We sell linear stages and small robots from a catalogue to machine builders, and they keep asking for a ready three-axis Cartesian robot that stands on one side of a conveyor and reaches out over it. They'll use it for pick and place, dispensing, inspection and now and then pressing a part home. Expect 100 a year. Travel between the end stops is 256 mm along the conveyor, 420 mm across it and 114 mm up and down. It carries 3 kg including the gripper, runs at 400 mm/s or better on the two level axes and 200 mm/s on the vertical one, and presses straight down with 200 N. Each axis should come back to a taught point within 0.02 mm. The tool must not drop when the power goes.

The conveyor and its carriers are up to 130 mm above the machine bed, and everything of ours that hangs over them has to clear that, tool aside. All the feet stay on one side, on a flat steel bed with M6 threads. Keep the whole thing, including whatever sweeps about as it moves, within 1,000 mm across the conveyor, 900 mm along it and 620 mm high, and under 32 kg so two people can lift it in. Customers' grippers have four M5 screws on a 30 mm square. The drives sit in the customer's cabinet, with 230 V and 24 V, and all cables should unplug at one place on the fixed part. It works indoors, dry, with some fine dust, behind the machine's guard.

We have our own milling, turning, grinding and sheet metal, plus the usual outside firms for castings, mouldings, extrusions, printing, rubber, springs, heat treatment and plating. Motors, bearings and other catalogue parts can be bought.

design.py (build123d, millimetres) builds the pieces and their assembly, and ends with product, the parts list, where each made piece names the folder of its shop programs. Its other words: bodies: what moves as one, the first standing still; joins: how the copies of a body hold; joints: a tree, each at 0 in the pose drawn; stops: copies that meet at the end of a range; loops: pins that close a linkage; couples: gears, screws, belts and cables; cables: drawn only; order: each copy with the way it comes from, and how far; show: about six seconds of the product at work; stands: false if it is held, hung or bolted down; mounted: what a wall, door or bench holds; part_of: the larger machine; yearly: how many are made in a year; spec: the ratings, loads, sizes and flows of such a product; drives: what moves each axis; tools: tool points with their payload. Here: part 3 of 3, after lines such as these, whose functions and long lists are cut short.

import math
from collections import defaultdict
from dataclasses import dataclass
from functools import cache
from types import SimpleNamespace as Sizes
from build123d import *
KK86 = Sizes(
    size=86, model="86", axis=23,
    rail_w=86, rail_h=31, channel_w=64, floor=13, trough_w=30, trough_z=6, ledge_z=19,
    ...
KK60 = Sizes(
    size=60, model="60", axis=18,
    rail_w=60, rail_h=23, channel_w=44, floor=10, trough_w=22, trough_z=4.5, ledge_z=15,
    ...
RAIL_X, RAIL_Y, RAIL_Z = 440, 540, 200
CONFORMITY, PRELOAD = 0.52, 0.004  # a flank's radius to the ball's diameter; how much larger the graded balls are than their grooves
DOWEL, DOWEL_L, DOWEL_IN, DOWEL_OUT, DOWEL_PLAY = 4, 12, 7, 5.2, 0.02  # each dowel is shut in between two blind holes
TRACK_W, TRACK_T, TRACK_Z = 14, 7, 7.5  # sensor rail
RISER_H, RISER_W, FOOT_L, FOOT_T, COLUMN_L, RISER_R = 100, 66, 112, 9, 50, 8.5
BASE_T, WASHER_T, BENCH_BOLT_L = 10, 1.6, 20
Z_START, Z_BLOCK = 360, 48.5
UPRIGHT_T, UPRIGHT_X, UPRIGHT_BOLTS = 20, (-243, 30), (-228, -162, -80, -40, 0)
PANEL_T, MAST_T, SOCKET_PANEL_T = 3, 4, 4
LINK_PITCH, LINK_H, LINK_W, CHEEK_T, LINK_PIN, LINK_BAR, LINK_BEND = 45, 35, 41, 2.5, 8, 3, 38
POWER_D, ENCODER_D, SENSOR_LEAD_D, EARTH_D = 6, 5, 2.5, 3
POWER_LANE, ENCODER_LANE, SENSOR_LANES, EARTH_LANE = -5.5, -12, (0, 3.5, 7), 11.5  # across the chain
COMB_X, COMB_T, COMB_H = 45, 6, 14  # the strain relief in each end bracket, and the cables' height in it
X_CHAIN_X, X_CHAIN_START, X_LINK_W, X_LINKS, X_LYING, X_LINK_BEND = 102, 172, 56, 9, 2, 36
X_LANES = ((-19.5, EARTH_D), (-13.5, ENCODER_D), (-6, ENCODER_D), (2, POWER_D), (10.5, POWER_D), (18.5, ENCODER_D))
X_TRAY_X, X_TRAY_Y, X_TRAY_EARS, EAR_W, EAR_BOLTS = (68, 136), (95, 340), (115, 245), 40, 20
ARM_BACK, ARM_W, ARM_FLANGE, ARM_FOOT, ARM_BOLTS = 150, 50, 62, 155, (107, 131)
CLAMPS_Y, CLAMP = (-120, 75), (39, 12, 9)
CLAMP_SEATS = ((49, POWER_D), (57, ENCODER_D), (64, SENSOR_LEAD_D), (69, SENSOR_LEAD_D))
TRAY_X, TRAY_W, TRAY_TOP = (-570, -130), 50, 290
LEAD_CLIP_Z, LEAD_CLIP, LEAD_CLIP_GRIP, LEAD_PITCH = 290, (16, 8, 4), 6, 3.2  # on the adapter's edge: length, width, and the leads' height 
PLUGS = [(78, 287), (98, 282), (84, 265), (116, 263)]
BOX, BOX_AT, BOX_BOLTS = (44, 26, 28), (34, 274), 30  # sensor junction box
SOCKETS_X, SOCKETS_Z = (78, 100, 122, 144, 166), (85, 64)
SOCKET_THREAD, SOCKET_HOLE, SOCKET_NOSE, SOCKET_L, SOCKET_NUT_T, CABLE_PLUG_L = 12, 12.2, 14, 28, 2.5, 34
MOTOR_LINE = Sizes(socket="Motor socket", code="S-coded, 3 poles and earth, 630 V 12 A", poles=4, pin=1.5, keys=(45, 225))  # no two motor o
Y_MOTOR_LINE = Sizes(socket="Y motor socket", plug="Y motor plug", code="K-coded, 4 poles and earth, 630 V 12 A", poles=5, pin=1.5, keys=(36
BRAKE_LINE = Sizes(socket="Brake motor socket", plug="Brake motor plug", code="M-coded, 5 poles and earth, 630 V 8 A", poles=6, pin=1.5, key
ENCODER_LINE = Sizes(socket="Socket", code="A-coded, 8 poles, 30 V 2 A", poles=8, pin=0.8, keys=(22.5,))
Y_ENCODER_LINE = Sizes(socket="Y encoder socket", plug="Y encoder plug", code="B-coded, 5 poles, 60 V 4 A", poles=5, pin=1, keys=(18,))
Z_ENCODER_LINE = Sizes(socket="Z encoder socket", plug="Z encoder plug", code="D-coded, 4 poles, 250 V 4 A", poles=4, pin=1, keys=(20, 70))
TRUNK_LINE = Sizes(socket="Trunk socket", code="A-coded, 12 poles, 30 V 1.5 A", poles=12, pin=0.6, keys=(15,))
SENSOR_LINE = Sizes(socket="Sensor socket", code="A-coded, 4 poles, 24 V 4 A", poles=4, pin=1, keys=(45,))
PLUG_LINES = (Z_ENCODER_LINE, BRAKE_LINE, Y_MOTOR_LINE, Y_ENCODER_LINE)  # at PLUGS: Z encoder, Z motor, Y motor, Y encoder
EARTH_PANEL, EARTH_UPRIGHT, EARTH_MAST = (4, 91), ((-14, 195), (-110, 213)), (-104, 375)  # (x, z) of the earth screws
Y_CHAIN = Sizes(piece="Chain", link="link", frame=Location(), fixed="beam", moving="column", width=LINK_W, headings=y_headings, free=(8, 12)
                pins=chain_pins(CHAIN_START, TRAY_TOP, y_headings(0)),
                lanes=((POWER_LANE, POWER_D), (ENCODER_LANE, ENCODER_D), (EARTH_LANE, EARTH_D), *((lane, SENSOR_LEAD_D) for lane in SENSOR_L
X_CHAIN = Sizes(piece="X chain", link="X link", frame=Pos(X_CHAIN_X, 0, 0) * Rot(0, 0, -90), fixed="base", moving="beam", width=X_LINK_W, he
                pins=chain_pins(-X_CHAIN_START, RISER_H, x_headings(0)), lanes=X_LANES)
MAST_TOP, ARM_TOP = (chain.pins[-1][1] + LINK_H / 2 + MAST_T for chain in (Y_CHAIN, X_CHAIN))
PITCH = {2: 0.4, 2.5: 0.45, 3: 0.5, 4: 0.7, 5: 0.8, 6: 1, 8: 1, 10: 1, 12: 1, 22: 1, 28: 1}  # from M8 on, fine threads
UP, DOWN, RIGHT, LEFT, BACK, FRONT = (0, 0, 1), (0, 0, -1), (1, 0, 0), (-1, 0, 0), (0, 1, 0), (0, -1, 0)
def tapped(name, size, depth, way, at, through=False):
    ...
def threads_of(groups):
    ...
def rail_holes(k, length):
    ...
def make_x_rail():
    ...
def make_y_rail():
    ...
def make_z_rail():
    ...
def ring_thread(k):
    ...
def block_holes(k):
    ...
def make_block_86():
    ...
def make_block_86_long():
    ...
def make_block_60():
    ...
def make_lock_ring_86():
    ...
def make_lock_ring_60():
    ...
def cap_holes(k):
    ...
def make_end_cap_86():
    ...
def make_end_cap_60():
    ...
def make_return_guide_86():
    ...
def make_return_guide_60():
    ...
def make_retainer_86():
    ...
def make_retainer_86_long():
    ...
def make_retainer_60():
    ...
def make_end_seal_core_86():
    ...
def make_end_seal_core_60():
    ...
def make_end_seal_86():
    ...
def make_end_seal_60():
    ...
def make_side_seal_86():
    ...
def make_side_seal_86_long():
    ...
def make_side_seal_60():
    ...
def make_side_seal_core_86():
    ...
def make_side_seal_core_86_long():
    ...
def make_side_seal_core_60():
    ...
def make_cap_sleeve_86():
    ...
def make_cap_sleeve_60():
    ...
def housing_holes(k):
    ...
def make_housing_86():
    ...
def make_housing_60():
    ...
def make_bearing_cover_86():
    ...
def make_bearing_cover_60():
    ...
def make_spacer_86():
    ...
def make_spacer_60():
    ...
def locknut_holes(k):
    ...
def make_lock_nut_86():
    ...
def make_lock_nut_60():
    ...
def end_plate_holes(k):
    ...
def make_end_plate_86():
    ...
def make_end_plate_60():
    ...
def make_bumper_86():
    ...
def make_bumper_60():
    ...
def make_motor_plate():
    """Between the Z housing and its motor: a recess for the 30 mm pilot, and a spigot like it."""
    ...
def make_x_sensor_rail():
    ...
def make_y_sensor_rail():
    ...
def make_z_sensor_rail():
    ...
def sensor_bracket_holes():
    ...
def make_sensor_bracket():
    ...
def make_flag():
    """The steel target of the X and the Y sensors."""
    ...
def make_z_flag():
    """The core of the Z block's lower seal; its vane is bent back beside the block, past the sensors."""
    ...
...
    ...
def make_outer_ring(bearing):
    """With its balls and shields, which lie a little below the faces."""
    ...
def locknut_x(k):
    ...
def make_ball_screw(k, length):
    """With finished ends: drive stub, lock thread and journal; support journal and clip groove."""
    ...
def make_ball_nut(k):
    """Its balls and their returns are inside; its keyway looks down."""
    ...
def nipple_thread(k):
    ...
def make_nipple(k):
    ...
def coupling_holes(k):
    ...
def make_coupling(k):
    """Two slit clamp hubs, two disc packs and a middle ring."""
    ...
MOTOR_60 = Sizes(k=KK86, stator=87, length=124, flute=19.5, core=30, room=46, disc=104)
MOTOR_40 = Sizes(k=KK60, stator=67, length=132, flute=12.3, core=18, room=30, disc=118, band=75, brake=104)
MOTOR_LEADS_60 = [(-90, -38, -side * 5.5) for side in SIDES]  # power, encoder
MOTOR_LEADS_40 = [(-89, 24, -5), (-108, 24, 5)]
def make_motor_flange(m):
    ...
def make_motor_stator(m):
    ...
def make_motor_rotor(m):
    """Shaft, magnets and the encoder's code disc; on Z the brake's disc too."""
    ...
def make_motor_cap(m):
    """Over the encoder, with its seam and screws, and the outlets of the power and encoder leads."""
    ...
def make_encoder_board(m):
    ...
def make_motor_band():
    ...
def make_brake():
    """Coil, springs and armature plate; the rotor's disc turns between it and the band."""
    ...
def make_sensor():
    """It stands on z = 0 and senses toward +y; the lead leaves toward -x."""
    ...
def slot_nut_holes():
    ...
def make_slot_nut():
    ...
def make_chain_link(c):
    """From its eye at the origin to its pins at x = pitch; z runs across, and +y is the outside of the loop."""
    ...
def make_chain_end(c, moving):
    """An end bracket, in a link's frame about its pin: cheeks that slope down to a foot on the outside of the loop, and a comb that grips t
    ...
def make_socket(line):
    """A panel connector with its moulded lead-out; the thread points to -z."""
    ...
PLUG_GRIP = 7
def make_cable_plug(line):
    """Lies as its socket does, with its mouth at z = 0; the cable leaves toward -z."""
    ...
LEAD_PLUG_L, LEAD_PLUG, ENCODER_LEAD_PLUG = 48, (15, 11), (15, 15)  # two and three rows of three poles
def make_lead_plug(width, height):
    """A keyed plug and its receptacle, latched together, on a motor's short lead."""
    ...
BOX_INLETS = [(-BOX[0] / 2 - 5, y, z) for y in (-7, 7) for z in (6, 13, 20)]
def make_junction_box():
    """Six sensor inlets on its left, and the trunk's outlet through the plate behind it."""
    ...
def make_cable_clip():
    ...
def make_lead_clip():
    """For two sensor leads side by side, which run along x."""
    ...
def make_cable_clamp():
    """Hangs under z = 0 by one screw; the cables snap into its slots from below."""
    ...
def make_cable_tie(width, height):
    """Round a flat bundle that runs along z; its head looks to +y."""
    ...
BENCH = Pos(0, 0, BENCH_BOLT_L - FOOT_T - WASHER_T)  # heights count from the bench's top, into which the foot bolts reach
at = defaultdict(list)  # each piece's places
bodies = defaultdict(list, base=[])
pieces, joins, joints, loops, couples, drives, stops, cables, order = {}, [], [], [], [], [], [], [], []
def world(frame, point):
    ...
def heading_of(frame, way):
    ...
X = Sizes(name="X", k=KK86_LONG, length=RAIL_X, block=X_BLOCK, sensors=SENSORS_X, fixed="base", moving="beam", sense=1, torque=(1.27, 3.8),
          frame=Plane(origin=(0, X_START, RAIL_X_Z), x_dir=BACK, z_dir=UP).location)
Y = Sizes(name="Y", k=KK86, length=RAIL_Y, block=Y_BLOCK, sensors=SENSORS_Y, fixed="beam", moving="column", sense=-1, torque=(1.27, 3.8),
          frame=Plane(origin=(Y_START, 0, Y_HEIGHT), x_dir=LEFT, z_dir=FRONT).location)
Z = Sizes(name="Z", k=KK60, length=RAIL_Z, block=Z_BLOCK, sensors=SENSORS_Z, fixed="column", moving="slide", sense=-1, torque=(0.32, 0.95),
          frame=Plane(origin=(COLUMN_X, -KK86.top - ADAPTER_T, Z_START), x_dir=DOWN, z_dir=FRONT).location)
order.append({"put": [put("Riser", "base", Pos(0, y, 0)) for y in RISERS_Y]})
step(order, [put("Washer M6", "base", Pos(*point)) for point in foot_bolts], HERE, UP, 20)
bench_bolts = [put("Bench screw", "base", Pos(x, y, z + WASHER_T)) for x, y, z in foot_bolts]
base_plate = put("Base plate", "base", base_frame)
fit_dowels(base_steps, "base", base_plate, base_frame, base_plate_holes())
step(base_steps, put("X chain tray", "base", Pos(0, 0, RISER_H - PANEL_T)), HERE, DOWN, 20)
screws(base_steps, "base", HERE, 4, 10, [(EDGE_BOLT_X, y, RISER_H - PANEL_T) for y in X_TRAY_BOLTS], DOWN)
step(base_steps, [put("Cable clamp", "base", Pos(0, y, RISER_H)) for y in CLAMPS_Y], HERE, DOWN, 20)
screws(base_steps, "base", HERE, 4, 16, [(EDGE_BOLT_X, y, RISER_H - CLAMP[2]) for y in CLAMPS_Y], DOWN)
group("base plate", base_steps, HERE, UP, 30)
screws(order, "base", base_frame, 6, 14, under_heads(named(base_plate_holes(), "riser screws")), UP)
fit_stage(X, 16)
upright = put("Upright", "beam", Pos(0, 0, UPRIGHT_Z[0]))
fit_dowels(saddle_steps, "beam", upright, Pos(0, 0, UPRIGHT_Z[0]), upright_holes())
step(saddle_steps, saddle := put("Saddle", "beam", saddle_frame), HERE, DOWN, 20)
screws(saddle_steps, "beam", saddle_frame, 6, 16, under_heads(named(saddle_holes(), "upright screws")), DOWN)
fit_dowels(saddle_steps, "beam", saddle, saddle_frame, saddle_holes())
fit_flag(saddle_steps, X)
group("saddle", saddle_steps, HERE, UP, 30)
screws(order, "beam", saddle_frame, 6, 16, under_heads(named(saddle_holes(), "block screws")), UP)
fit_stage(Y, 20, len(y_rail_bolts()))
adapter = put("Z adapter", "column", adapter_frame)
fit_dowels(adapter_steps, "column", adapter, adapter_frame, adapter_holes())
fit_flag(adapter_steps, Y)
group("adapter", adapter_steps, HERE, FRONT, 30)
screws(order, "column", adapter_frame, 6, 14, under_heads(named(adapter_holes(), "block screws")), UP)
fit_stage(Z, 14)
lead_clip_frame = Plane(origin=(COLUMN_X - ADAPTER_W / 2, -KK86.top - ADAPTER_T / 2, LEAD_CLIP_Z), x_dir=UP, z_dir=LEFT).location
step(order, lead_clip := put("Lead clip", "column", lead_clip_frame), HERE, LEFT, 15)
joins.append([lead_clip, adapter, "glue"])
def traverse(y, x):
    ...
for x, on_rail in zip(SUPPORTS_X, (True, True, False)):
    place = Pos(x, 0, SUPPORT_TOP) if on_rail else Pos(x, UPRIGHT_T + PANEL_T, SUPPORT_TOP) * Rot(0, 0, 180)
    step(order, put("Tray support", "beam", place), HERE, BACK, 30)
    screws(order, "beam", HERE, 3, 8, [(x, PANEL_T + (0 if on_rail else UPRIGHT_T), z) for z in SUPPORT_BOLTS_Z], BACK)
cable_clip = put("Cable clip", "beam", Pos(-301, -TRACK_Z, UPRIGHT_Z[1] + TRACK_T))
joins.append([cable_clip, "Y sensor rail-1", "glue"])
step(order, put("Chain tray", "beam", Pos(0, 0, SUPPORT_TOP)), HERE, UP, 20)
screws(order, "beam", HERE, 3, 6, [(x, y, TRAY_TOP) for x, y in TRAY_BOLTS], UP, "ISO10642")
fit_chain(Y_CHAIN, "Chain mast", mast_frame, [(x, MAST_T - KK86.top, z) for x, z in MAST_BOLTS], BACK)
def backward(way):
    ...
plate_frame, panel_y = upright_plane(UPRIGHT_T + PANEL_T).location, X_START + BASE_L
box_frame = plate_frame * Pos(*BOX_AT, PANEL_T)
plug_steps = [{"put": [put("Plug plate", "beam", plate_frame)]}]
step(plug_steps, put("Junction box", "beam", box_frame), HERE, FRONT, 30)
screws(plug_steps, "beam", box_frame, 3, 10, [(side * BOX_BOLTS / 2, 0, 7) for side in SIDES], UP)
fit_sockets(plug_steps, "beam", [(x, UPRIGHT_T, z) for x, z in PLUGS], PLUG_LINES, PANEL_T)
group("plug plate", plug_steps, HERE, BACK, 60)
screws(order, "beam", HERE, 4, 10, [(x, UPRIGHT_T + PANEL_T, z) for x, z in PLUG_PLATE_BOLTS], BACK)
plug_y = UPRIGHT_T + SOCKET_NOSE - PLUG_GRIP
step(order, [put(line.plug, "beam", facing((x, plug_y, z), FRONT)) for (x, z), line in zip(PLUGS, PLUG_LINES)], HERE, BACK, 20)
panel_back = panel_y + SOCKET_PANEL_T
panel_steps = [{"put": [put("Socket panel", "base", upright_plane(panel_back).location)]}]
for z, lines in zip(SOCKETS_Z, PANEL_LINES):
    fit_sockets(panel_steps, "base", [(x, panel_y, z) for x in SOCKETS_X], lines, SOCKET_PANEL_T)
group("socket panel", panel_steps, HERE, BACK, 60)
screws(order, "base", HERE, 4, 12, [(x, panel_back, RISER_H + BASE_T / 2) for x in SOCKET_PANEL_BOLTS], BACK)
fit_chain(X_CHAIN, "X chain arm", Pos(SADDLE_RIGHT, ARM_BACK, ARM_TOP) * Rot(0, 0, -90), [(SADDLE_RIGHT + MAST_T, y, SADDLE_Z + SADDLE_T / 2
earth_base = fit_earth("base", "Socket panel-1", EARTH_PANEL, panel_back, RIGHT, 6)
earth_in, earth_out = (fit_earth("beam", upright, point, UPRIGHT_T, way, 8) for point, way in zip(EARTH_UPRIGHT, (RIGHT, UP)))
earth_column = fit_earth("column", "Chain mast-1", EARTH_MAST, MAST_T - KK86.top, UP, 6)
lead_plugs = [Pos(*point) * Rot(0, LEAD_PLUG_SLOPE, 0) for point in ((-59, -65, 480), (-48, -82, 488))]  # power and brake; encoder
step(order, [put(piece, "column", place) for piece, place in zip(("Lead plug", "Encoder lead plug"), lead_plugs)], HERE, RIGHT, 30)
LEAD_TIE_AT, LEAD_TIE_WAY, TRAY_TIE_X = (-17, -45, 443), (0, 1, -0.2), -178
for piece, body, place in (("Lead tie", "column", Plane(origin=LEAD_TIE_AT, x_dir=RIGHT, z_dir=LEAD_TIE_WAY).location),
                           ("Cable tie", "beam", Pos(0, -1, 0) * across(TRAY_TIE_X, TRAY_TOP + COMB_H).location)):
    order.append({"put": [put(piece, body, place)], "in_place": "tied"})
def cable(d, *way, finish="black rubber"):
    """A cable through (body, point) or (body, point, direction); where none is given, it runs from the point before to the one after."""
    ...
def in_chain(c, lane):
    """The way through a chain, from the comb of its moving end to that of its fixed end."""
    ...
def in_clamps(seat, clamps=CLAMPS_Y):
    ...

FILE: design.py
def over_x(lane):
    """Through the X chain, then down round the tray's front edge and back under it."""
    x, top, low = X_CHAIN_X + lane, RISER_H + COMB_H, SOCKETS_Z[1]
    front, r = X_TRAY_Y[0] - 10, (top - low) / 2
    return [*in_chain(X_CHAIN, lane), ("base", (x, front, top), FRONT), ("base", (x, front - r, top - r), DOWN), ("base", (x, front, low), BACK)]


# Supplies, all from the cabinet through the ten sockets of the base panel. What reaches the beam runs in the X chain, and on to the column in the Y chain; combs grip it at both ends of each:
#   motors    three servo drives on 230 V AC; X and Y 2.5 A rated and 7.5 A peak, on S-coded and K-coded plugs, Z 0.9 A and 2.7 A on M-coded ones; leads of 0.75 mm2 with earth
#   encoders  5 V, 0.2 A each, and their serial pair, from each axis's drive, on A-coded (X), B-coded (Y) and D-coded (Z) plugs
#   brake     24 V, 0.3 A from the Z drive's brake output, on two cores of the Z power cable
#   sensors   24 V, 15 mA each, to the controller's inputs: X on three cables of 4 poles, Y and Z through the junction box and its trunk of 12; limits are normally closed
#   earth     the cabinet's earth comes to the panel's earth screw; fine-stranded wires of 2.5 mm2 go on to the upright and the mast, and the joint faces are left bare
#   overload  each drive limits its motor's current and trips on heat; a breaker feeds the three
#   stop      the cabinet's two-channel stop takes the torque off all three drives and drops the brake; the robot has no covers, and runs behind its machine's guard
plug_front = UPRIGHT_T - SOCKET_L
socket = lambda row, column: ("base", (SOCKETS_X[column], panel_y - SOCKET_L, SOCKETS_Z[row]), BACK)
under_tray = lambda seat: ("base", (CLAMP_SEATS[seat][0] + 4 + 2 * seat, X_TRAY_Y[0] + 15, SOCKETS_Z[0]), (0.3, 1, 0))
for seat, (lead, drop) in enumerate(zip(MOTOR_LEADS_60, (14, 22))):  # X motor
    (x, d), start = CLAMP_SEATS[seat], world(X.motor, lead)
    cable(d, ("base", start, BACK), ("base", (x + 1, -270, start[2] - drop)), *in_clamps(seat), under_tray(seat), socket(0, seat + 1))
x_leads = ([(66, -69, 148), (80, -52, 153), (76, 15, 150)], [(64, -10, 146), (68, 14, 138)])  # past the next sensor, and clear of the flag
for start, way, seat, column in zip(X.leads, x_leads, (3, 2), (4, 3)):  # X sensors
    cable(SENSOR_LEAD_D, ("base", start, BACK), *[("base", point) for point in way], ("base", (CLAMP_SEATS[seat][0] + 2, 32 + 4 * seat, 112), (0, 0.5, -1)),
          *in_clamps(seat, CLAMPS_Y[1:]), under_tray(seat), socket(0, column))
cable(SENSOR_LEAD_D, ("base", X.leads[2], BACK), ("base", X.leads[2] + Vector(0, 12, -12), DOWN), ("base", (X.leads[2].X, X.leads[2].Y + 14, RISER_H), DOWN), socket(0, 0))
inlets = [Vector(world(box_frame, point)) for point in BOX_INLETS]
for i, (start, inlet) in enumerate(zip(Y.leads, inlets[2::-1])):  # Y sensors
    lane = (-24, -18, -TRACK_Z)[i]
    way = [("beam", (start.X + 50, lane, 269), RIGHT), *([("beam", (x, lane, z), RIGHT) for x, z in ((-301, 269), (-230, 276), (-100, 276))] if i == 2 else []), *([("beam", (-50, lane, 269), RIGHT)] if i else [])]
    cable(SENSOR_LEAD_D, ("beam", start, RIGHT), *way, ("beam", inlet, RIGHT))
in_tie = lambda lane: ("beam", (TRAY_TIE_X, lane, TRAY_TOP + COMB_H), RIGHT)
for i, start in enumerate(Z.leads):  # Z sensors
    lane = SENSOR_LANES[i]
    x, y, z = world(lead_clip_frame, (0, (i - 1.5) * LEAD_PITCH, LEAD_CLIP[2]))
    heights = (start.Z + 22, z - LEAD_CLIP_GRIP / 2, z + LEAD_CLIP_GRIP / 2) if i else ()
    beside = [("column", (x, y, height), UP) for height in heights]  # along the adapter's edge and through the clip, then behind the mast
    cable(SENSOR_LEAD_D, ("column", start, UP), *beside, ("column", (-157, -46 + 3 * i, 332 - 9 * i)), ("column", (-139 + 3 * i, -34, 362 - 9 * i)), ("column", (-110, lane - 26, 420 - 3 * i)),
          ("column", (-80, lane, 444), UP), *in_chain(Y_CHAIN, lane), in_tie(lane), ("beam", (-110, lane, 302), RIGHT), ("beam", (-40, inlets[5 - i].Y, 290)), ("beam", inlets[5 - i], RIGHT))
for d, lead, plug, lane, (x, z), rise in zip((POWER_D, ENCODER_D), MOTOR_LEADS_40, lead_plugs, (POWER_LANE, ENCODER_LANE), PLUGS[1::-1], (8, 0)):  # Z motor
    down, ends = heading_of(plug, RIGHT), [Vector(world(plug, (side * LEAD_PLUG_L / 2, 0, 0))) for side in (-1, 1)]
    cable(d, ("column", world(Z.motor, lead), (1, 0, -0.4)), ("column", ends[0], down))
    cable(d, ("column", ends[1], down), ("column", Vector(LEAD_TIE_AT) + Vector(3 - 0.75 * rise, 0, 0), LEAD_TIE_WAY), ("column", (-32, -16, 453 - 1.5 * rise), (-1, 0.7, 0.4)), *in_chain(Y_CHAIN, lane), in_tie(lane),
          ("beam", (-120, lane, 306 + rise / 2), RIGHT), ("beam", (-30, lane - 14, 299 + rise)), ("beam", (x - 40, -38 - rise, z + rise), RIGHT), ("beam", (x, plug_front, z), BACK))
for d, lead, (x, z), bow in zip((POWER_D, ENCODER_D), MOTOR_LEADS_60, PLUGS[2:], ([("beam", (104, -29, 250), (-1, 0, 0.3))], [])):  # Y motor
    cable(d, ("beam", world(Y.motor, lead), LEFT), *bow, ("beam", (x, plug_front, z), BACK))
earth_lane, trunk_lane, *plug_lanes = X_LANES
before_comb = lambda lane: ("beam", (X_CHAIN_X + lane, ARM_BACK - ARM_W + 8, ARM_TOP - MAST_T - COMB_H), BACK)
cable(trunk_lane[1], ("beam", (BOX_AT[0], UPRIGHT_T + 10, BOX_AT[1]), BACK), ("beam", (62, 72, 270), (1, 1, 0)), before_comb(trunk_lane[0]), *over_x(trunk_lane[0]), socket(1, 0))
for column, ((lane, d), (x, z)) in enumerate(zip(plug_lanes, sorted(PLUGS)), 1):  # from the four plugs
    cable(d, ("beam", (x, plug_y + CABLE_PLUG_L, z), BACK), before_comb(lane), *over_x(lane), socket(1, column))
EARTH_WIRE = "#2f6b2a plastic"
cable(EARTH_D, *earth_in, ("beam", (52, 45, 205)), ("beam", (78, 78, 252)), before_comb(earth_lane[0]), *over_x(earth_lane[0]),
      ("base", (66, 170, 72)), ("base", (46, panel_y - 8, 62), BACK), ("base", (54, panel_back + 16, 76), UP), *backward(earth_base), finish=EARTH_WIRE)
cable(EARTH_D, *earth_column, ("column", (-100, -6, 433), (0.4, 1, 0)), ("column", (-80, EARTH_LANE + 1, 448), (0.2, 0, 1)), *in_chain(Y_CHAIN, EARTH_LANE), in_tie(EARTH_LANE),
      ("beam", (-128, EARTH_LANE + 4, 302), RIGHT), ("beam", (EARTH_UPRIGHT[1][0], UPRIGHT_T + 6, 280), DOWN), *backward(earth_out), finish=EARTH_WIRE)

BLACK_ANODISED = "black anodised"
BLACK_ALUMINIUM, SHEET_STEEL = ("aluminium 6061-T6", BLACK_ANODISED), ("structural steel S355", "zinc steel")
TURNED_STEEL, CORE_STEEL = ("free-cutting steel 11SMnPb30", "blackened steel"), ("steel DC01", "blackened steel")
RED_RUBBER, GREEN_ACETAL = ("rubber NBR", "#c4160f rubber"), ("acetal (POM)", "#1c8a34 plastic")


def made(name, material, finish, holes=()):
    pieces[name] = {"folder": name.lower().replace(" ", "_"), "material": material, "finish": finish, "threads": threads_of(holes)}


def bought(name, what, finish=None, material=None, grams=None, threads=None):
    pieces[name] = {key: value for key, value in dict(bought=what, finish=finish, material=material, grams=grams, threads=threads).items() if value}


def male(d, start, end):
    return [{"male": True, "d": d, "pitch": PITCH[d], "from": start, "to": end}]


for s in (X, Y, Z):
    k = s.k
    made(f"{s.name} rail", "steel C45", "blackened steel", rail_holes(k, s.length))
    made(f"Block {k.model}", "case-hardening steel 16MnCr5", "steel", [*block_holes(k), ring_thread(k)])
    made(f"Retainer {k.model}", "stainless spring steel 301", "steel")
    made(f"Side seal {k.model}", *RED_RUBBER)
    made(f"Side seal core {k.model}", *CORE_STEEL)
    made(f"{s.name} sensor rail", "aluminium 6063-T6", "aluminium")
    unit = f"ball screw {k.screw} x {k.lead}, for a rail of {s.length}, with finished ends and a preloaded cylindrical nut with keyway"
    bought(f"{s.name} ball screw", unit, "steel", "steel", threads=male(k.fixed[0], [locknut_x(k) - k.locknut[1] - 0.5, 0, 0], [locknut_x(k) + 1.5, 0, 0]))
    bought(f"{s.name} ball nut", unit, "steel", "steel")
for k, fixed, support, coupling_grams in ((KK86, "7000", "698", 110), (KK60, "719/8", "696", 30)):
    made(f"Cap sleeve {k.size}", *TURNED_STEEL)
    made(f"Lock ring {k.size}", *TURNED_STEEL)
    pieces[f"Lock ring {k.size}"]["threads"] = male(k.ring[0], [0, 0, 0], [0, 0, k.ring[1]])
    made(f"End cap {k.size}", *GREEN_ACETAL, cap_holes(k))
    made(f"Return guide {k.size}", *GREEN_ACETAL)
    made(f"End seal core {k.size}", *CORE_STEEL)
    made(f"End seal {k.size}", *RED_RUBBER)
    made(f"Housing {k.size}", *BLACK_ALUMINIUM, housing_holes(k))
    made(f"End plate {k.size}", *BLACK_ALUMINIUM, end_plate_holes(k))
    made(f"Bearing cover {k.size}", "steel C45", "nickel")
    made(f"Spacer {k.size}", *TURNED_STEEL)
    made(f"Lock nut {k.size}", *TURNED_STEEL, locknut_holes(k))
    made(f"Bumper {k.size}", "TPU", "black rubber")
    bought(f"Guide ball {k.size}", f"bearing steel ball {k.ball} mm, ISO 3290 G10, in gauges 2 um apart, picked {PRELOAD * 1000:g} um over the gauged grooves", "steel", "bearing steel 100Cr6")
    bought(f"Clip {k.size}", f"DIN6799 {k.clip[0]}")
    bought(f"Grease nipple {k.size}", f"grease nipple M{k.nipple}", "brass", "brass", threads=male(k.nipple, [0, 0, 0], [0, 0, -nipple_thread(k)]))
    bought(f"Coupling {k.size}", f"disc coupling {k.coupling[0]} x {k.coupling[1]} with clamp hubs, bores {k.stub[0]} and {k.shaft[0]}", "aluminium", "aluminium", coupling_grams, threads_of(coupling_holes(k)))
    for part in ("inner", "outer"):
        bought(f"Fixed bearing {k.size} {part} ring", f"angular contact ball bearing {fixed}, " + " x ".join(map(str, k.fixed)) + ", matched back to back (DB) for a light preload", "steel", "steel")
        bought(f"Support bearing {k.size} {part} ring", f"BEARING {support}")
MOTOR_BLACK = "#1d1d1f paint"
for part, finish, grams in (("flange", "aluminium", 110), ("stator", MOTOR_BLACK, 780), ("rotor", "steel", 280), ("cap", MOTOR_BLACK, 115), ("encoder board", "green plastic", 15)):
    bought(f"Motor 60 {part}", "AC servo motor 230 V 400 W, 60 mm frame, 1.27 Nm, 3000 rpm, with 17 bit encoder", finish, grams=grams)
for part, finish, grams in (("flange", "aluminium", 40), ("stator", MOTOR_BLACK, 290), ("rotor", "steel", 100), ("cap", MOTOR_BLACK, 70), ("encoder board", "green plastic", 10),
                            ("band", "aluminium", 30), ("brake", "steel", 120)):
    bought(f"Motor 40 {part}", "AC servo motor 230 V 100 W, 40 mm frame, 0.32 Nm, 3000 rpm, with 17 bit encoder and 24 V spring brake", finish, grams=grams)
made("Riser", *BLACK_ALUMINIUM, riser_holes())
made("Base plate", *BLACK_ALUMINIUM, base_plate_holes())
made("Saddle", *BLACK_ALUMINIUM, saddle_holes())
made("Upright", *BLACK_ALUMINIUM, upright_holes())
made("Z adapter", *BLACK_ALUMINIUM, adapter_holes())
made("Motor plate", *BLACK_ALUMINIUM)
made("Chain mast", "aluminium 5052-H32", BLACK_ANODISED, mast_holes())
made("Chain tray", "aluminium 5052-H32", "aluminium")
made("X chain arm", "aluminium 5052-H32", BLACK_ANODISED)
made("X chain tray", "aluminium 5052-H32", BLACK_ANODISED)
made("Plug plate", "aluminium 5052-H32", BLACK_ANODISED, plug_plate_holes())
made("Socket panel", "structural steel S355", "blackened steel", socket_panel_holes())
made("Tray support", *SHEET_STEEL, support_holes())
made("Sensor bracket", "aluminium 5052-H32", BLACK_ANODISED, sensor_bracket_holes())
made("Flag", *SHEET_STEEL)
made("Z flag", *CORE_STEEL)

for c in (Y_CHAIN, X_CHAIN):
    for part, grams in (("fixed end", 25), ("link", 28), ("moving end", 25)):
        bought(f"{c.piece} {part}", f"cable drag chain {LINK_H} x {c.width}, pitch {LINK_PITCH}, bend radius 70, {len(c.pins) - 1} links with end brackets", "#2a2a2c plastic", "PA6-GF30", round(grams * c.width / LINK_W))
bought("Dowel 4", f"ISO2338 {DOWEL}x{DOWEL_L}")
bought("Sensor", "inductive proximity switch 24 V, 4 mm range, with lead", "black plastic", "PBT-GF30", 8)
bought("Slot nut", "slot nut 20 x 6 x 3, two M3", "zinc steel", "steel", threads=threads_of(slot_nut_holes()))
bought("Junction box", "sensor junction box 24 V, six inlets", "black plastic", "PA6-GF30", 60)
for line in (MOTOR_LINE, Y_MOTOR_LINE, BRAKE_LINE, ENCODER_LINE, Y_ENCODER_LINE, Z_ENCODER_LINE, TRUNK_LINE, SENSOR_LINE):
    bought(line.socket, f"M12 panel connector, {line.code}", "#d8d8d4 plastic", "PA6-GF30", 14, male(SOCKET_THREAD, [0, 0, 0], [0, 0, -SOCKET_NOSE]))
    if line in PLUG_LINES:
        bought(line.plug, f"M12 cable plug, {line.code}", "black plastic", "PA6-GF30", 14, threads_of([tapped("nut", SOCKET_THREAD, PLUG_GRIP, DOWN, [(0, 0, 0)])]))
bought("Socket nut", "lock nut M12 x 1, 15 across flats", "nickel", "brass", threads=threads_of([tapped("thread", SOCKET_THREAD, SOCKET_NUT_T, UP, [(0, 0, 0)])]))
bought("Earth lug", "crimp ring terminal M4 for 2.5 mm2", "zinc steel", "copper")
bought("Toothed washer", "toothed lock washer DIN 6797 A 4.3", "zinc steel", "steel")
bought("Lead plug", "keyed motor lead plug of 6 poles with its receptacle, 9 A", "#d8d8d4 plastic", "PA6", 8)
bought("Encoder lead plug", "keyed encoder lead plug of 9 poles with its receptacle", "#d8d8d4 plastic", "PA6", 8)
bought("Cable clamp", "snap-in cable clamp for four cables", "black plastic", "PA6", 4)
for name in ("Cable tie", "Lead tie"):
    bought(name, "cable tie 3.6 wide", "black plastic", "PA6", 0.5)
bought("Cable clip", "self-adhesive cable clip", "black plastic", "PA6", 1)
bought("Lead clip", "self-adhesive cable clip for two leads", "black plastic", "PA6", 1)
bought("Washer M6", "ISO7089 M6")
bought("Self-locking nut M4", "ISO10511 M4")
pieces["Bench screw"] = {"bought": f"ISO4762 M6x{BENCH_BOLT_L}", "finish": "zinc steel", "hosted": True}

if __name__ == "__main__":
    copies = lambda name, piece: [place * piece for place in at[name]]
    assembly = Compound(children=[
        *copies("Riser", make_riser()),  # Riser
        *copies("Base plate", make_base_plate()),  # Base plate
        *copies("X rail", make_x_rail()),  # X rail
        *copies("Block 86 long", make_block_86_long()),  # Block 86 long
        *copies("End cap 86", make_end_cap_86()),  # End cap 86
        *copies("Return guide 86", make_return_guide_86()),  # Return guide 86
        *copies("Lock ring 86", make_lock_ring_86()),  # Lock ring 86
        *copies("End seal core 86", make_end_seal_core_86()),  # End seal core 86
        *copies("End seal 86", make_end_seal_86()),  # End seal 86
        *copies("Cap sleeve 86", make_cap_sleeve_86()),  # Cap sleeve 86
        *copies("Side seal 86 long", make_side_seal_86_long()),  # Side seal 86 long
        *copies("Side seal core 86 long", make_side_seal_core_86_long()),  # Side seal core 86 long
        *copies("Retainer 86 long", make_retainer_86_long()),  # Retainer 86 long
        *copies("Housing 86", make_housing_86()),  # Housing 86
        *copies("Bearing cover 86", make_bearing_cover_86()),  # Bearing cover 86
        *copies("Bumper 86", make_bumper_86()),  # Bumper 86
        *copies("Spacer 86", make_spacer_86()),  # Spacer 86
        *copies("Lock nut 86", make_lock_nut_86()),  # Lock nut 86
        *copies("End plate 86", make_end_plate_86()),  # End plate 86
        *copies("X sensor rail", make_x_sensor_rail()),  # X sensor rail
        *copies("Sensor bracket", make_sensor_bracket()),  # Sensor bracket
        *copies("Upright", make_upright()),  # Upright
        *copies("Saddle", make_saddle()),  # Saddle
        *copies("Flag", make_flag()),  # Flag
        *copies("Y rail", make_y_rail()),  # Y rail
        *copies("Block 86", make_block_86()),  # Block 86
        *copies("Side seal 86", make_side_seal_86()),  # Side seal 86
        *copies("Side seal core 86", make_side_seal_core_86()),  # Side seal core 86
        *copies("Retainer 86", make_retainer_86()),  # Retainer 86
        *copies("Y sensor rail", make_y_sensor_rail()),  # Y sensor rail
        *copies("Z adapter", make_z_adapter()),  # Z adapter
        *copies("Z rail", make_z_rail()),  # Z rail
        *copies("Block 60", make_block_60()),  # Block 60
        *copies("End cap 60", make_end_cap_60()),  # End cap 60
        *copies("Return guide 60", make_return_guide_60()),  # Return guide 60
        *copies("Lock ring 60", make_lock_ring_60()),  # Lock ring 60
        *copies("End seal core 60", make_end_seal_core_60()),  # End seal core 60
        *copies("End seal 60", make_end_seal_60()),  # End seal 60
        *copies("Cap sleeve 60", make_cap_sleeve_60()),  # Cap sleeve 60
        *copies("Z flag", make_z_flag()),  # Z flag
        *copies("Side seal 60", make_side_seal_60()),  # Side seal 60
        *copies("Side seal core 60", make_side_seal_core_60()),  # Side seal core 60
        *copies("Retainer 60", make_retainer_60()),  # Retainer 60
        *copies("Housing 60", make_housing_60()),  # Housing 60
        *copies("Bearing cover 60", make_bearing_cover_60()),  # Bearing cover 60
        *copies("Bumper 60", make_bumper_60()),  # Bumper 60
        *copies("Spacer 60", make_spacer_60()),  # Spacer 60
        *copies("Lock nut 60", make_lock_nut_60()),  # Lock nut 60
        *copies("End plate 60", make_end_plate_60()),  # End plate 60
        *copies("Motor plate", make_motor_plate()),  # Motor plate
        *copies("Z sensor rail", make_z_sensor_rail()),  # Z sensor rail
        *copies("Tray support", make_tray_support()),  # Tray support
        *copies("Chain tray", make_chain_tray()),  # Chain tray
        *copies("Chain mast", make_chain_mast()),  # Chain mast
        *copies("X chain tray", make_x_chain_tray()),  # X chain tray
        *copies("X chain arm", make_x_chain_arm()),  # X chain arm
        *copies("Plug plate", make_plug_plate()),  # Plug plate
        *copies("Socket panel", make_socket_panel()),  # Socket panel
        *copies("Washer M6", make_washer()),  # Washer M6
        *copies("Bench screw", make_screw("ISO4762", 6, BENCH_BOLT_L)),  # Bench screw
        *copies("X ball screw", make_ball_screw(X.k, RAIL_X)),  # X ball screw
        *copies("X ball nut", make_ball_nut(X.k)),  # X ball nut
        *copies("Guide ball 86", make_ball(KK86)),  # Guide ball 86
        *copies("Grease nipple 86", make_nipple(KK86)),  # Grease nipple 86
        *copies("Dowel 4", make_dowel()),  # Dowel 4
        *copies("Fixed bearing 86 inner ring", make_inner_ring(KK86.fixed)),  # Fixed bearing 86 inner ring
        *copies("Fixed bearing 86 outer ring", make_outer_ring(KK86.fixed)),  # Fixed bearing 86 outer ring
        *copies("Support bearing 86 inner ring", make_inner_ring(KK86.support)),  # Support bearing 86 inner ring
        *copies("Support bearing 86 outer ring", make_outer_ring(KK86.support)),  # Support bearing 86 outer ring
        *copies("Clip 86", make_clip(KK86)),  # Clip 86
        *copies("Coupling 86", make_coupling(KK86)),  # Coupling 86
        *copies("Motor 60 flange", make_motor_flange(MOTOR_60)),  # Motor 60 flange
        *copies("Motor 60 stator", make_motor_stator(MOTOR_60)),  # Motor 60 stator
        *copies("Motor 60 rotor", make_motor_rotor(MOTOR_60)),  # Motor 60 rotor
        *copies("Motor 60 cap", make_motor_cap(MOTOR_60)),  # Motor 60 cap
        *copies("Motor 60 encoder board", make_encoder_board(MOTOR_60)),  # Motor 60 encoder board
        *copies("Slot nut", make_slot_nut()),  # Slot nut
        *copies("Sensor", make_sensor()),  # Sensor
        *copies("Y ball screw", make_ball_screw(Y.k, RAIL_Y)),  # Y ball screw
        *copies("Y ball nut", make_ball_nut(Y.k)),  # Y ball nut
        *copies("Z ball screw", make_ball_screw(Z.k, RAIL_Z)),  # Z ball screw
        *copies("Z ball nut", make_ball_nut(Z.k)),  # Z ball nut
        *copies("Guide ball 60", make_ball(KK60)),  # Guide ball 60
        *copies("Grease nipple 60", make_nipple(KK60)),  # Grease nipple 60
        *copies("Fixed bearing 60 inner ring", make_inner_ring(KK60.fixed)),  # Fixed bearing 60 inner ring
        *copies("Fixed bearing 60 outer ring", make_outer_ring(KK60.fixed)),  # Fixed bearing 60 outer ring
        *copies("Support bearing 60 inner ring", make_inner_ring(KK60.support)),  # Support bearing 60 inner ring
        *copies("Support bearing 60 outer ring", make_outer_ring(KK60.support)),  # Support bearing 60 outer ring
        *copies("Clip 60", make_clip(KK60)),  # Clip 60
        *copies("Coupling 60", make_coupling(KK60)),  # Coupling 60
        *copies("Motor 40 flange", make_motor_flange(MOTOR_40)),  # Motor 40 flange
        *copies("Motor 40 stator", make_motor_stator(MOTOR_40)),  # Motor 40 stator
        *copies("Motor 40 rotor", make_motor_rotor(MOTOR_40)),  # Motor 40 rotor
        *copies("Motor 40 cap", make_motor_cap(MOTOR_40)),  # Motor 40 cap
        *copies("Motor 40 encoder board", make_encoder_board(MOTOR_40)),  # Motor 40 encoder board
        *copies("Motor 40 band", make_motor_band()),  # Motor 40 band
        *copies("Motor 40 brake", make_brake()),  # Motor 40 brake
        *copies("Cable clip", make_cable_clip()),  # Cable clip
        *copies("Lead clip", make_lead_clip()),  # Lead clip
        *copies("Cable clamp", make_cable_clamp()),  # Cable clamp
        *copies("Cable tie", make_cable_tie(28, 6)),  # Cable tie
        *copies("Lead tie", make_cable_tie(12, 6)),  # Lead tie
        *copies("Chain fixed end", make_chain_end(Y_CHAIN, False)),  # Chain fixed end
        *copies("Chain link", make_chain_link(Y_CHAIN)),  # Chain link
        *copies("Chain moving end", make_chain_end(Y_CHAIN, True)),  # Chain moving end
        *copies("X chain fixed end", make_chain_end(X_CHAIN, False)),  # X chain fixed end
        *copies("X chain link", make_chain_link(X_CHAIN)),  # X chain link
        *copies("X chain moving end", make_chain_end(X_CHAIN, True)),  # X chain moving end
        *copies("Self-locking nut M4", make_nut(4, 7, 5)),  # Self-locking nut M4
        *copies("Junction box", make_junction_box()),  # Junction box
        *copies("Socket", make_socket(ENCODER_LINE)),  # Socket
        *copies("Y encoder socket", make_socket(Y_ENCODER_LINE)),  # Y encoder socket
        *copies("Z encoder socket", make_socket(Z_ENCODER_LINE)),  # Z encoder socket
        *copies("Motor socket", make_socket(MOTOR_LINE)),  # Motor socket
        *copies("Y motor socket", make_socket(Y_MOTOR_LINE)),  # Y motor socket
        *copies("Brake motor socket", make_socket(BRAKE_LINE)),  # Brake motor socket
        *copies("Trunk socket", make_socket(TRUNK_LINE)),  # Trunk socket
        *copies("Sensor socket", make_socket(SENSOR_LINE)),  # Sensor socket
        *copies("Socket nut", make_nut(SOCKET_THREAD, 15, SOCKET_NUT_T)),  # Socket nut
        *copies("Y encoder plug", make_cable_plug(Y_ENCODER_LINE)),  # Y encoder plug
        *copies("Z encoder plug", make_cable_plug(Z_ENCODER_LINE)),  # Z encoder plug
        *copies("Y motor plug", make_cable_plug(Y_MOTOR_LINE)),  # Y motor plug
        *copies("Brake motor plug", make_cable_plug(BRAKE_LINE)),  # Brake motor plug
        *copies("Toothed washer", make_toothed_washer()),  # Toothed washer
        *copies("Earth lug", make_earth_lug()),  # Earth lug
        *copies("Lead plug", make_lead_plug(*LEAD_PLUG)),  # Lead plug
        *copies("Encoder lead plug", make_lead_plug(*ENCODER_LEAD_PLUG)),  # Encoder lead plug
        *copies("Button screw M2.5x14", make_screw("ISO7380", 2.5, 14)),  # Button screw M2.5x14
        *copies("Button screw M3x10", make_screw("ISO7380", 3, 10)),  # Button screw M3x10
        *copies("Button screw M3x12", make_screw("ISO7380", 3, 12)),  # Button screw M3x12
        *copies("Button screw M3x16", make_screw("ISO7380", 3, 16)),  # Button screw M3x16
        *copies("Button screw M3x6", make_screw("ISO7380", 3, 6)),  # Button screw M3x6
        *copies("Button screw M4x12", make_screw("ISO7380", 4, 12)),  # Button screw M4x12
        *copies("Button screw M4x14", make_screw("ISO7380", 4, 14)),  # Button screw M4x14
        *copies("Cap screw M2.5x8", make_screw("ISO4762", 2.5, 8)),  # Cap screw M2.5x8
        *copies("Cap screw M2x5", make_screw("ISO4762", 2, 5)),  # Cap screw M2x5
        *copies("Cap screw M3x10", make_screw("ISO4762", 3, 10)),  # Cap screw M3x10
        *copies("Cap screw M3x16", make_screw("ISO4762", 3, 16)),  # Cap screw M3x16
        *copies("Cap screw M3x8", make_screw("ISO4762", 3, 8)),  # Cap screw M3x8
        *copies("Cap screw M4x10", make_screw("ISO4762", 4, 10)),  # Cap screw M4x10
        *copies("Cap screw M4x12", make_screw("ISO4762", 4, 12)),  # Cap screw M4x12
        *copies("Cap screw M4x14", make_screw("ISO4762", 4, 14)),  # Cap screw M4x14
        *copies("Cap screw M4x16", make_screw("ISO4762", 4, 16)),  # Cap screw M4x16
        *copies("Cap screw M4x25", make_screw("ISO4762", 4, 25)),  # Cap screw M4x25
        *copies("Cap screw M4x6", make_screw("ISO4762", 4, 6)),  # Cap screw M4x6
        *copies("Cap screw M4x8", make_screw("ISO4762", 4, 8)),  # Cap screw M4x8
        *copies("Cap screw M5x14", make_screw("ISO4762", 5, 14)),  # Cap screw M5x14
        *copies("Cap screw M5x16", make_screw("ISO4762", 5, 16)),  # Cap screw M5x16
        *copies("Cap screw M5x20", make_screw("ISO4762", 5, 20)),  # Cap screw M5x20
        *copies("Cap screw M5x30", make_screw("ISO4762", 5, 30)),  # Cap screw M5x30
        *copies("Cap screw M6x14", make_screw("ISO4762", 6, 14)),  # Cap screw M6x14
        *copies("Cap screw M6x16", make_screw("ISO4762", 6, 16)),  # Cap screw M6x16
        *copies("Cap screw M6x20", make_screw("ISO4762", 6, 20)),  # Cap screw M6x20
        *copies("Countersunk screw M3x6", make_screw("ISO10642", 3, 6)),  # Countersunk screw M3x6
        *copies("Set screw M3x3", make_screw("ISO4026", 3, 3)),  # Set screw M3x3
        *copies("Set screw M3x4", make_screw("ISO4026", 3, 4)),  # Set screw M3x4
        *copies("Set screw M3x5", make_screw("ISO4026", 3, 5)),  # Set screw M3x5
        *copies("Set screw M4x6", make_screw("ISO4026", 4, 6)),  # Set screw M4x6
    ])

dip = [{"move": {"Z": z}, "seconds": 0.5} for z in (-100, 0)]  # a pick or a place
product = {
    "name": "Three-axis cantilever robot, 256 x 420 x 114",
    "yearly": 100,
    "pieces": pieces,
    "bodies": dict(bodies),
    "joins": joins,
    "joints": joints,  # a slide's range runs from bumper to bumper; its limit switches trip about 12 sooner on X and Y and 4.5 on Z, where the drive stops it in 3.4
    "couples": couples,
    "loops": loops,
    "stops": stops,
    "drives": drives,
    "tools": [{"on": Z.carriage, "at": world(BENCH * Z.frame, (Z_BLOCK, 0, KK60.top)), "payload_kg": 3}],
    "cables": cables,
    "order": order,
    "stands": False,
    "mounted": ["Riser-1", "Riser-2", *bench_bolts],
    "part_of": "assembly machine",
    "show": [*dip, *map(traverse, (1, 2, 3, 4), (0, 0, -1, -1)), *dip, *map(traverse, (3, 2), (0, 1)), *dip, *map(traverse, (1, 0), (1, 0))],
    "spec": {"grams": 26000},
}
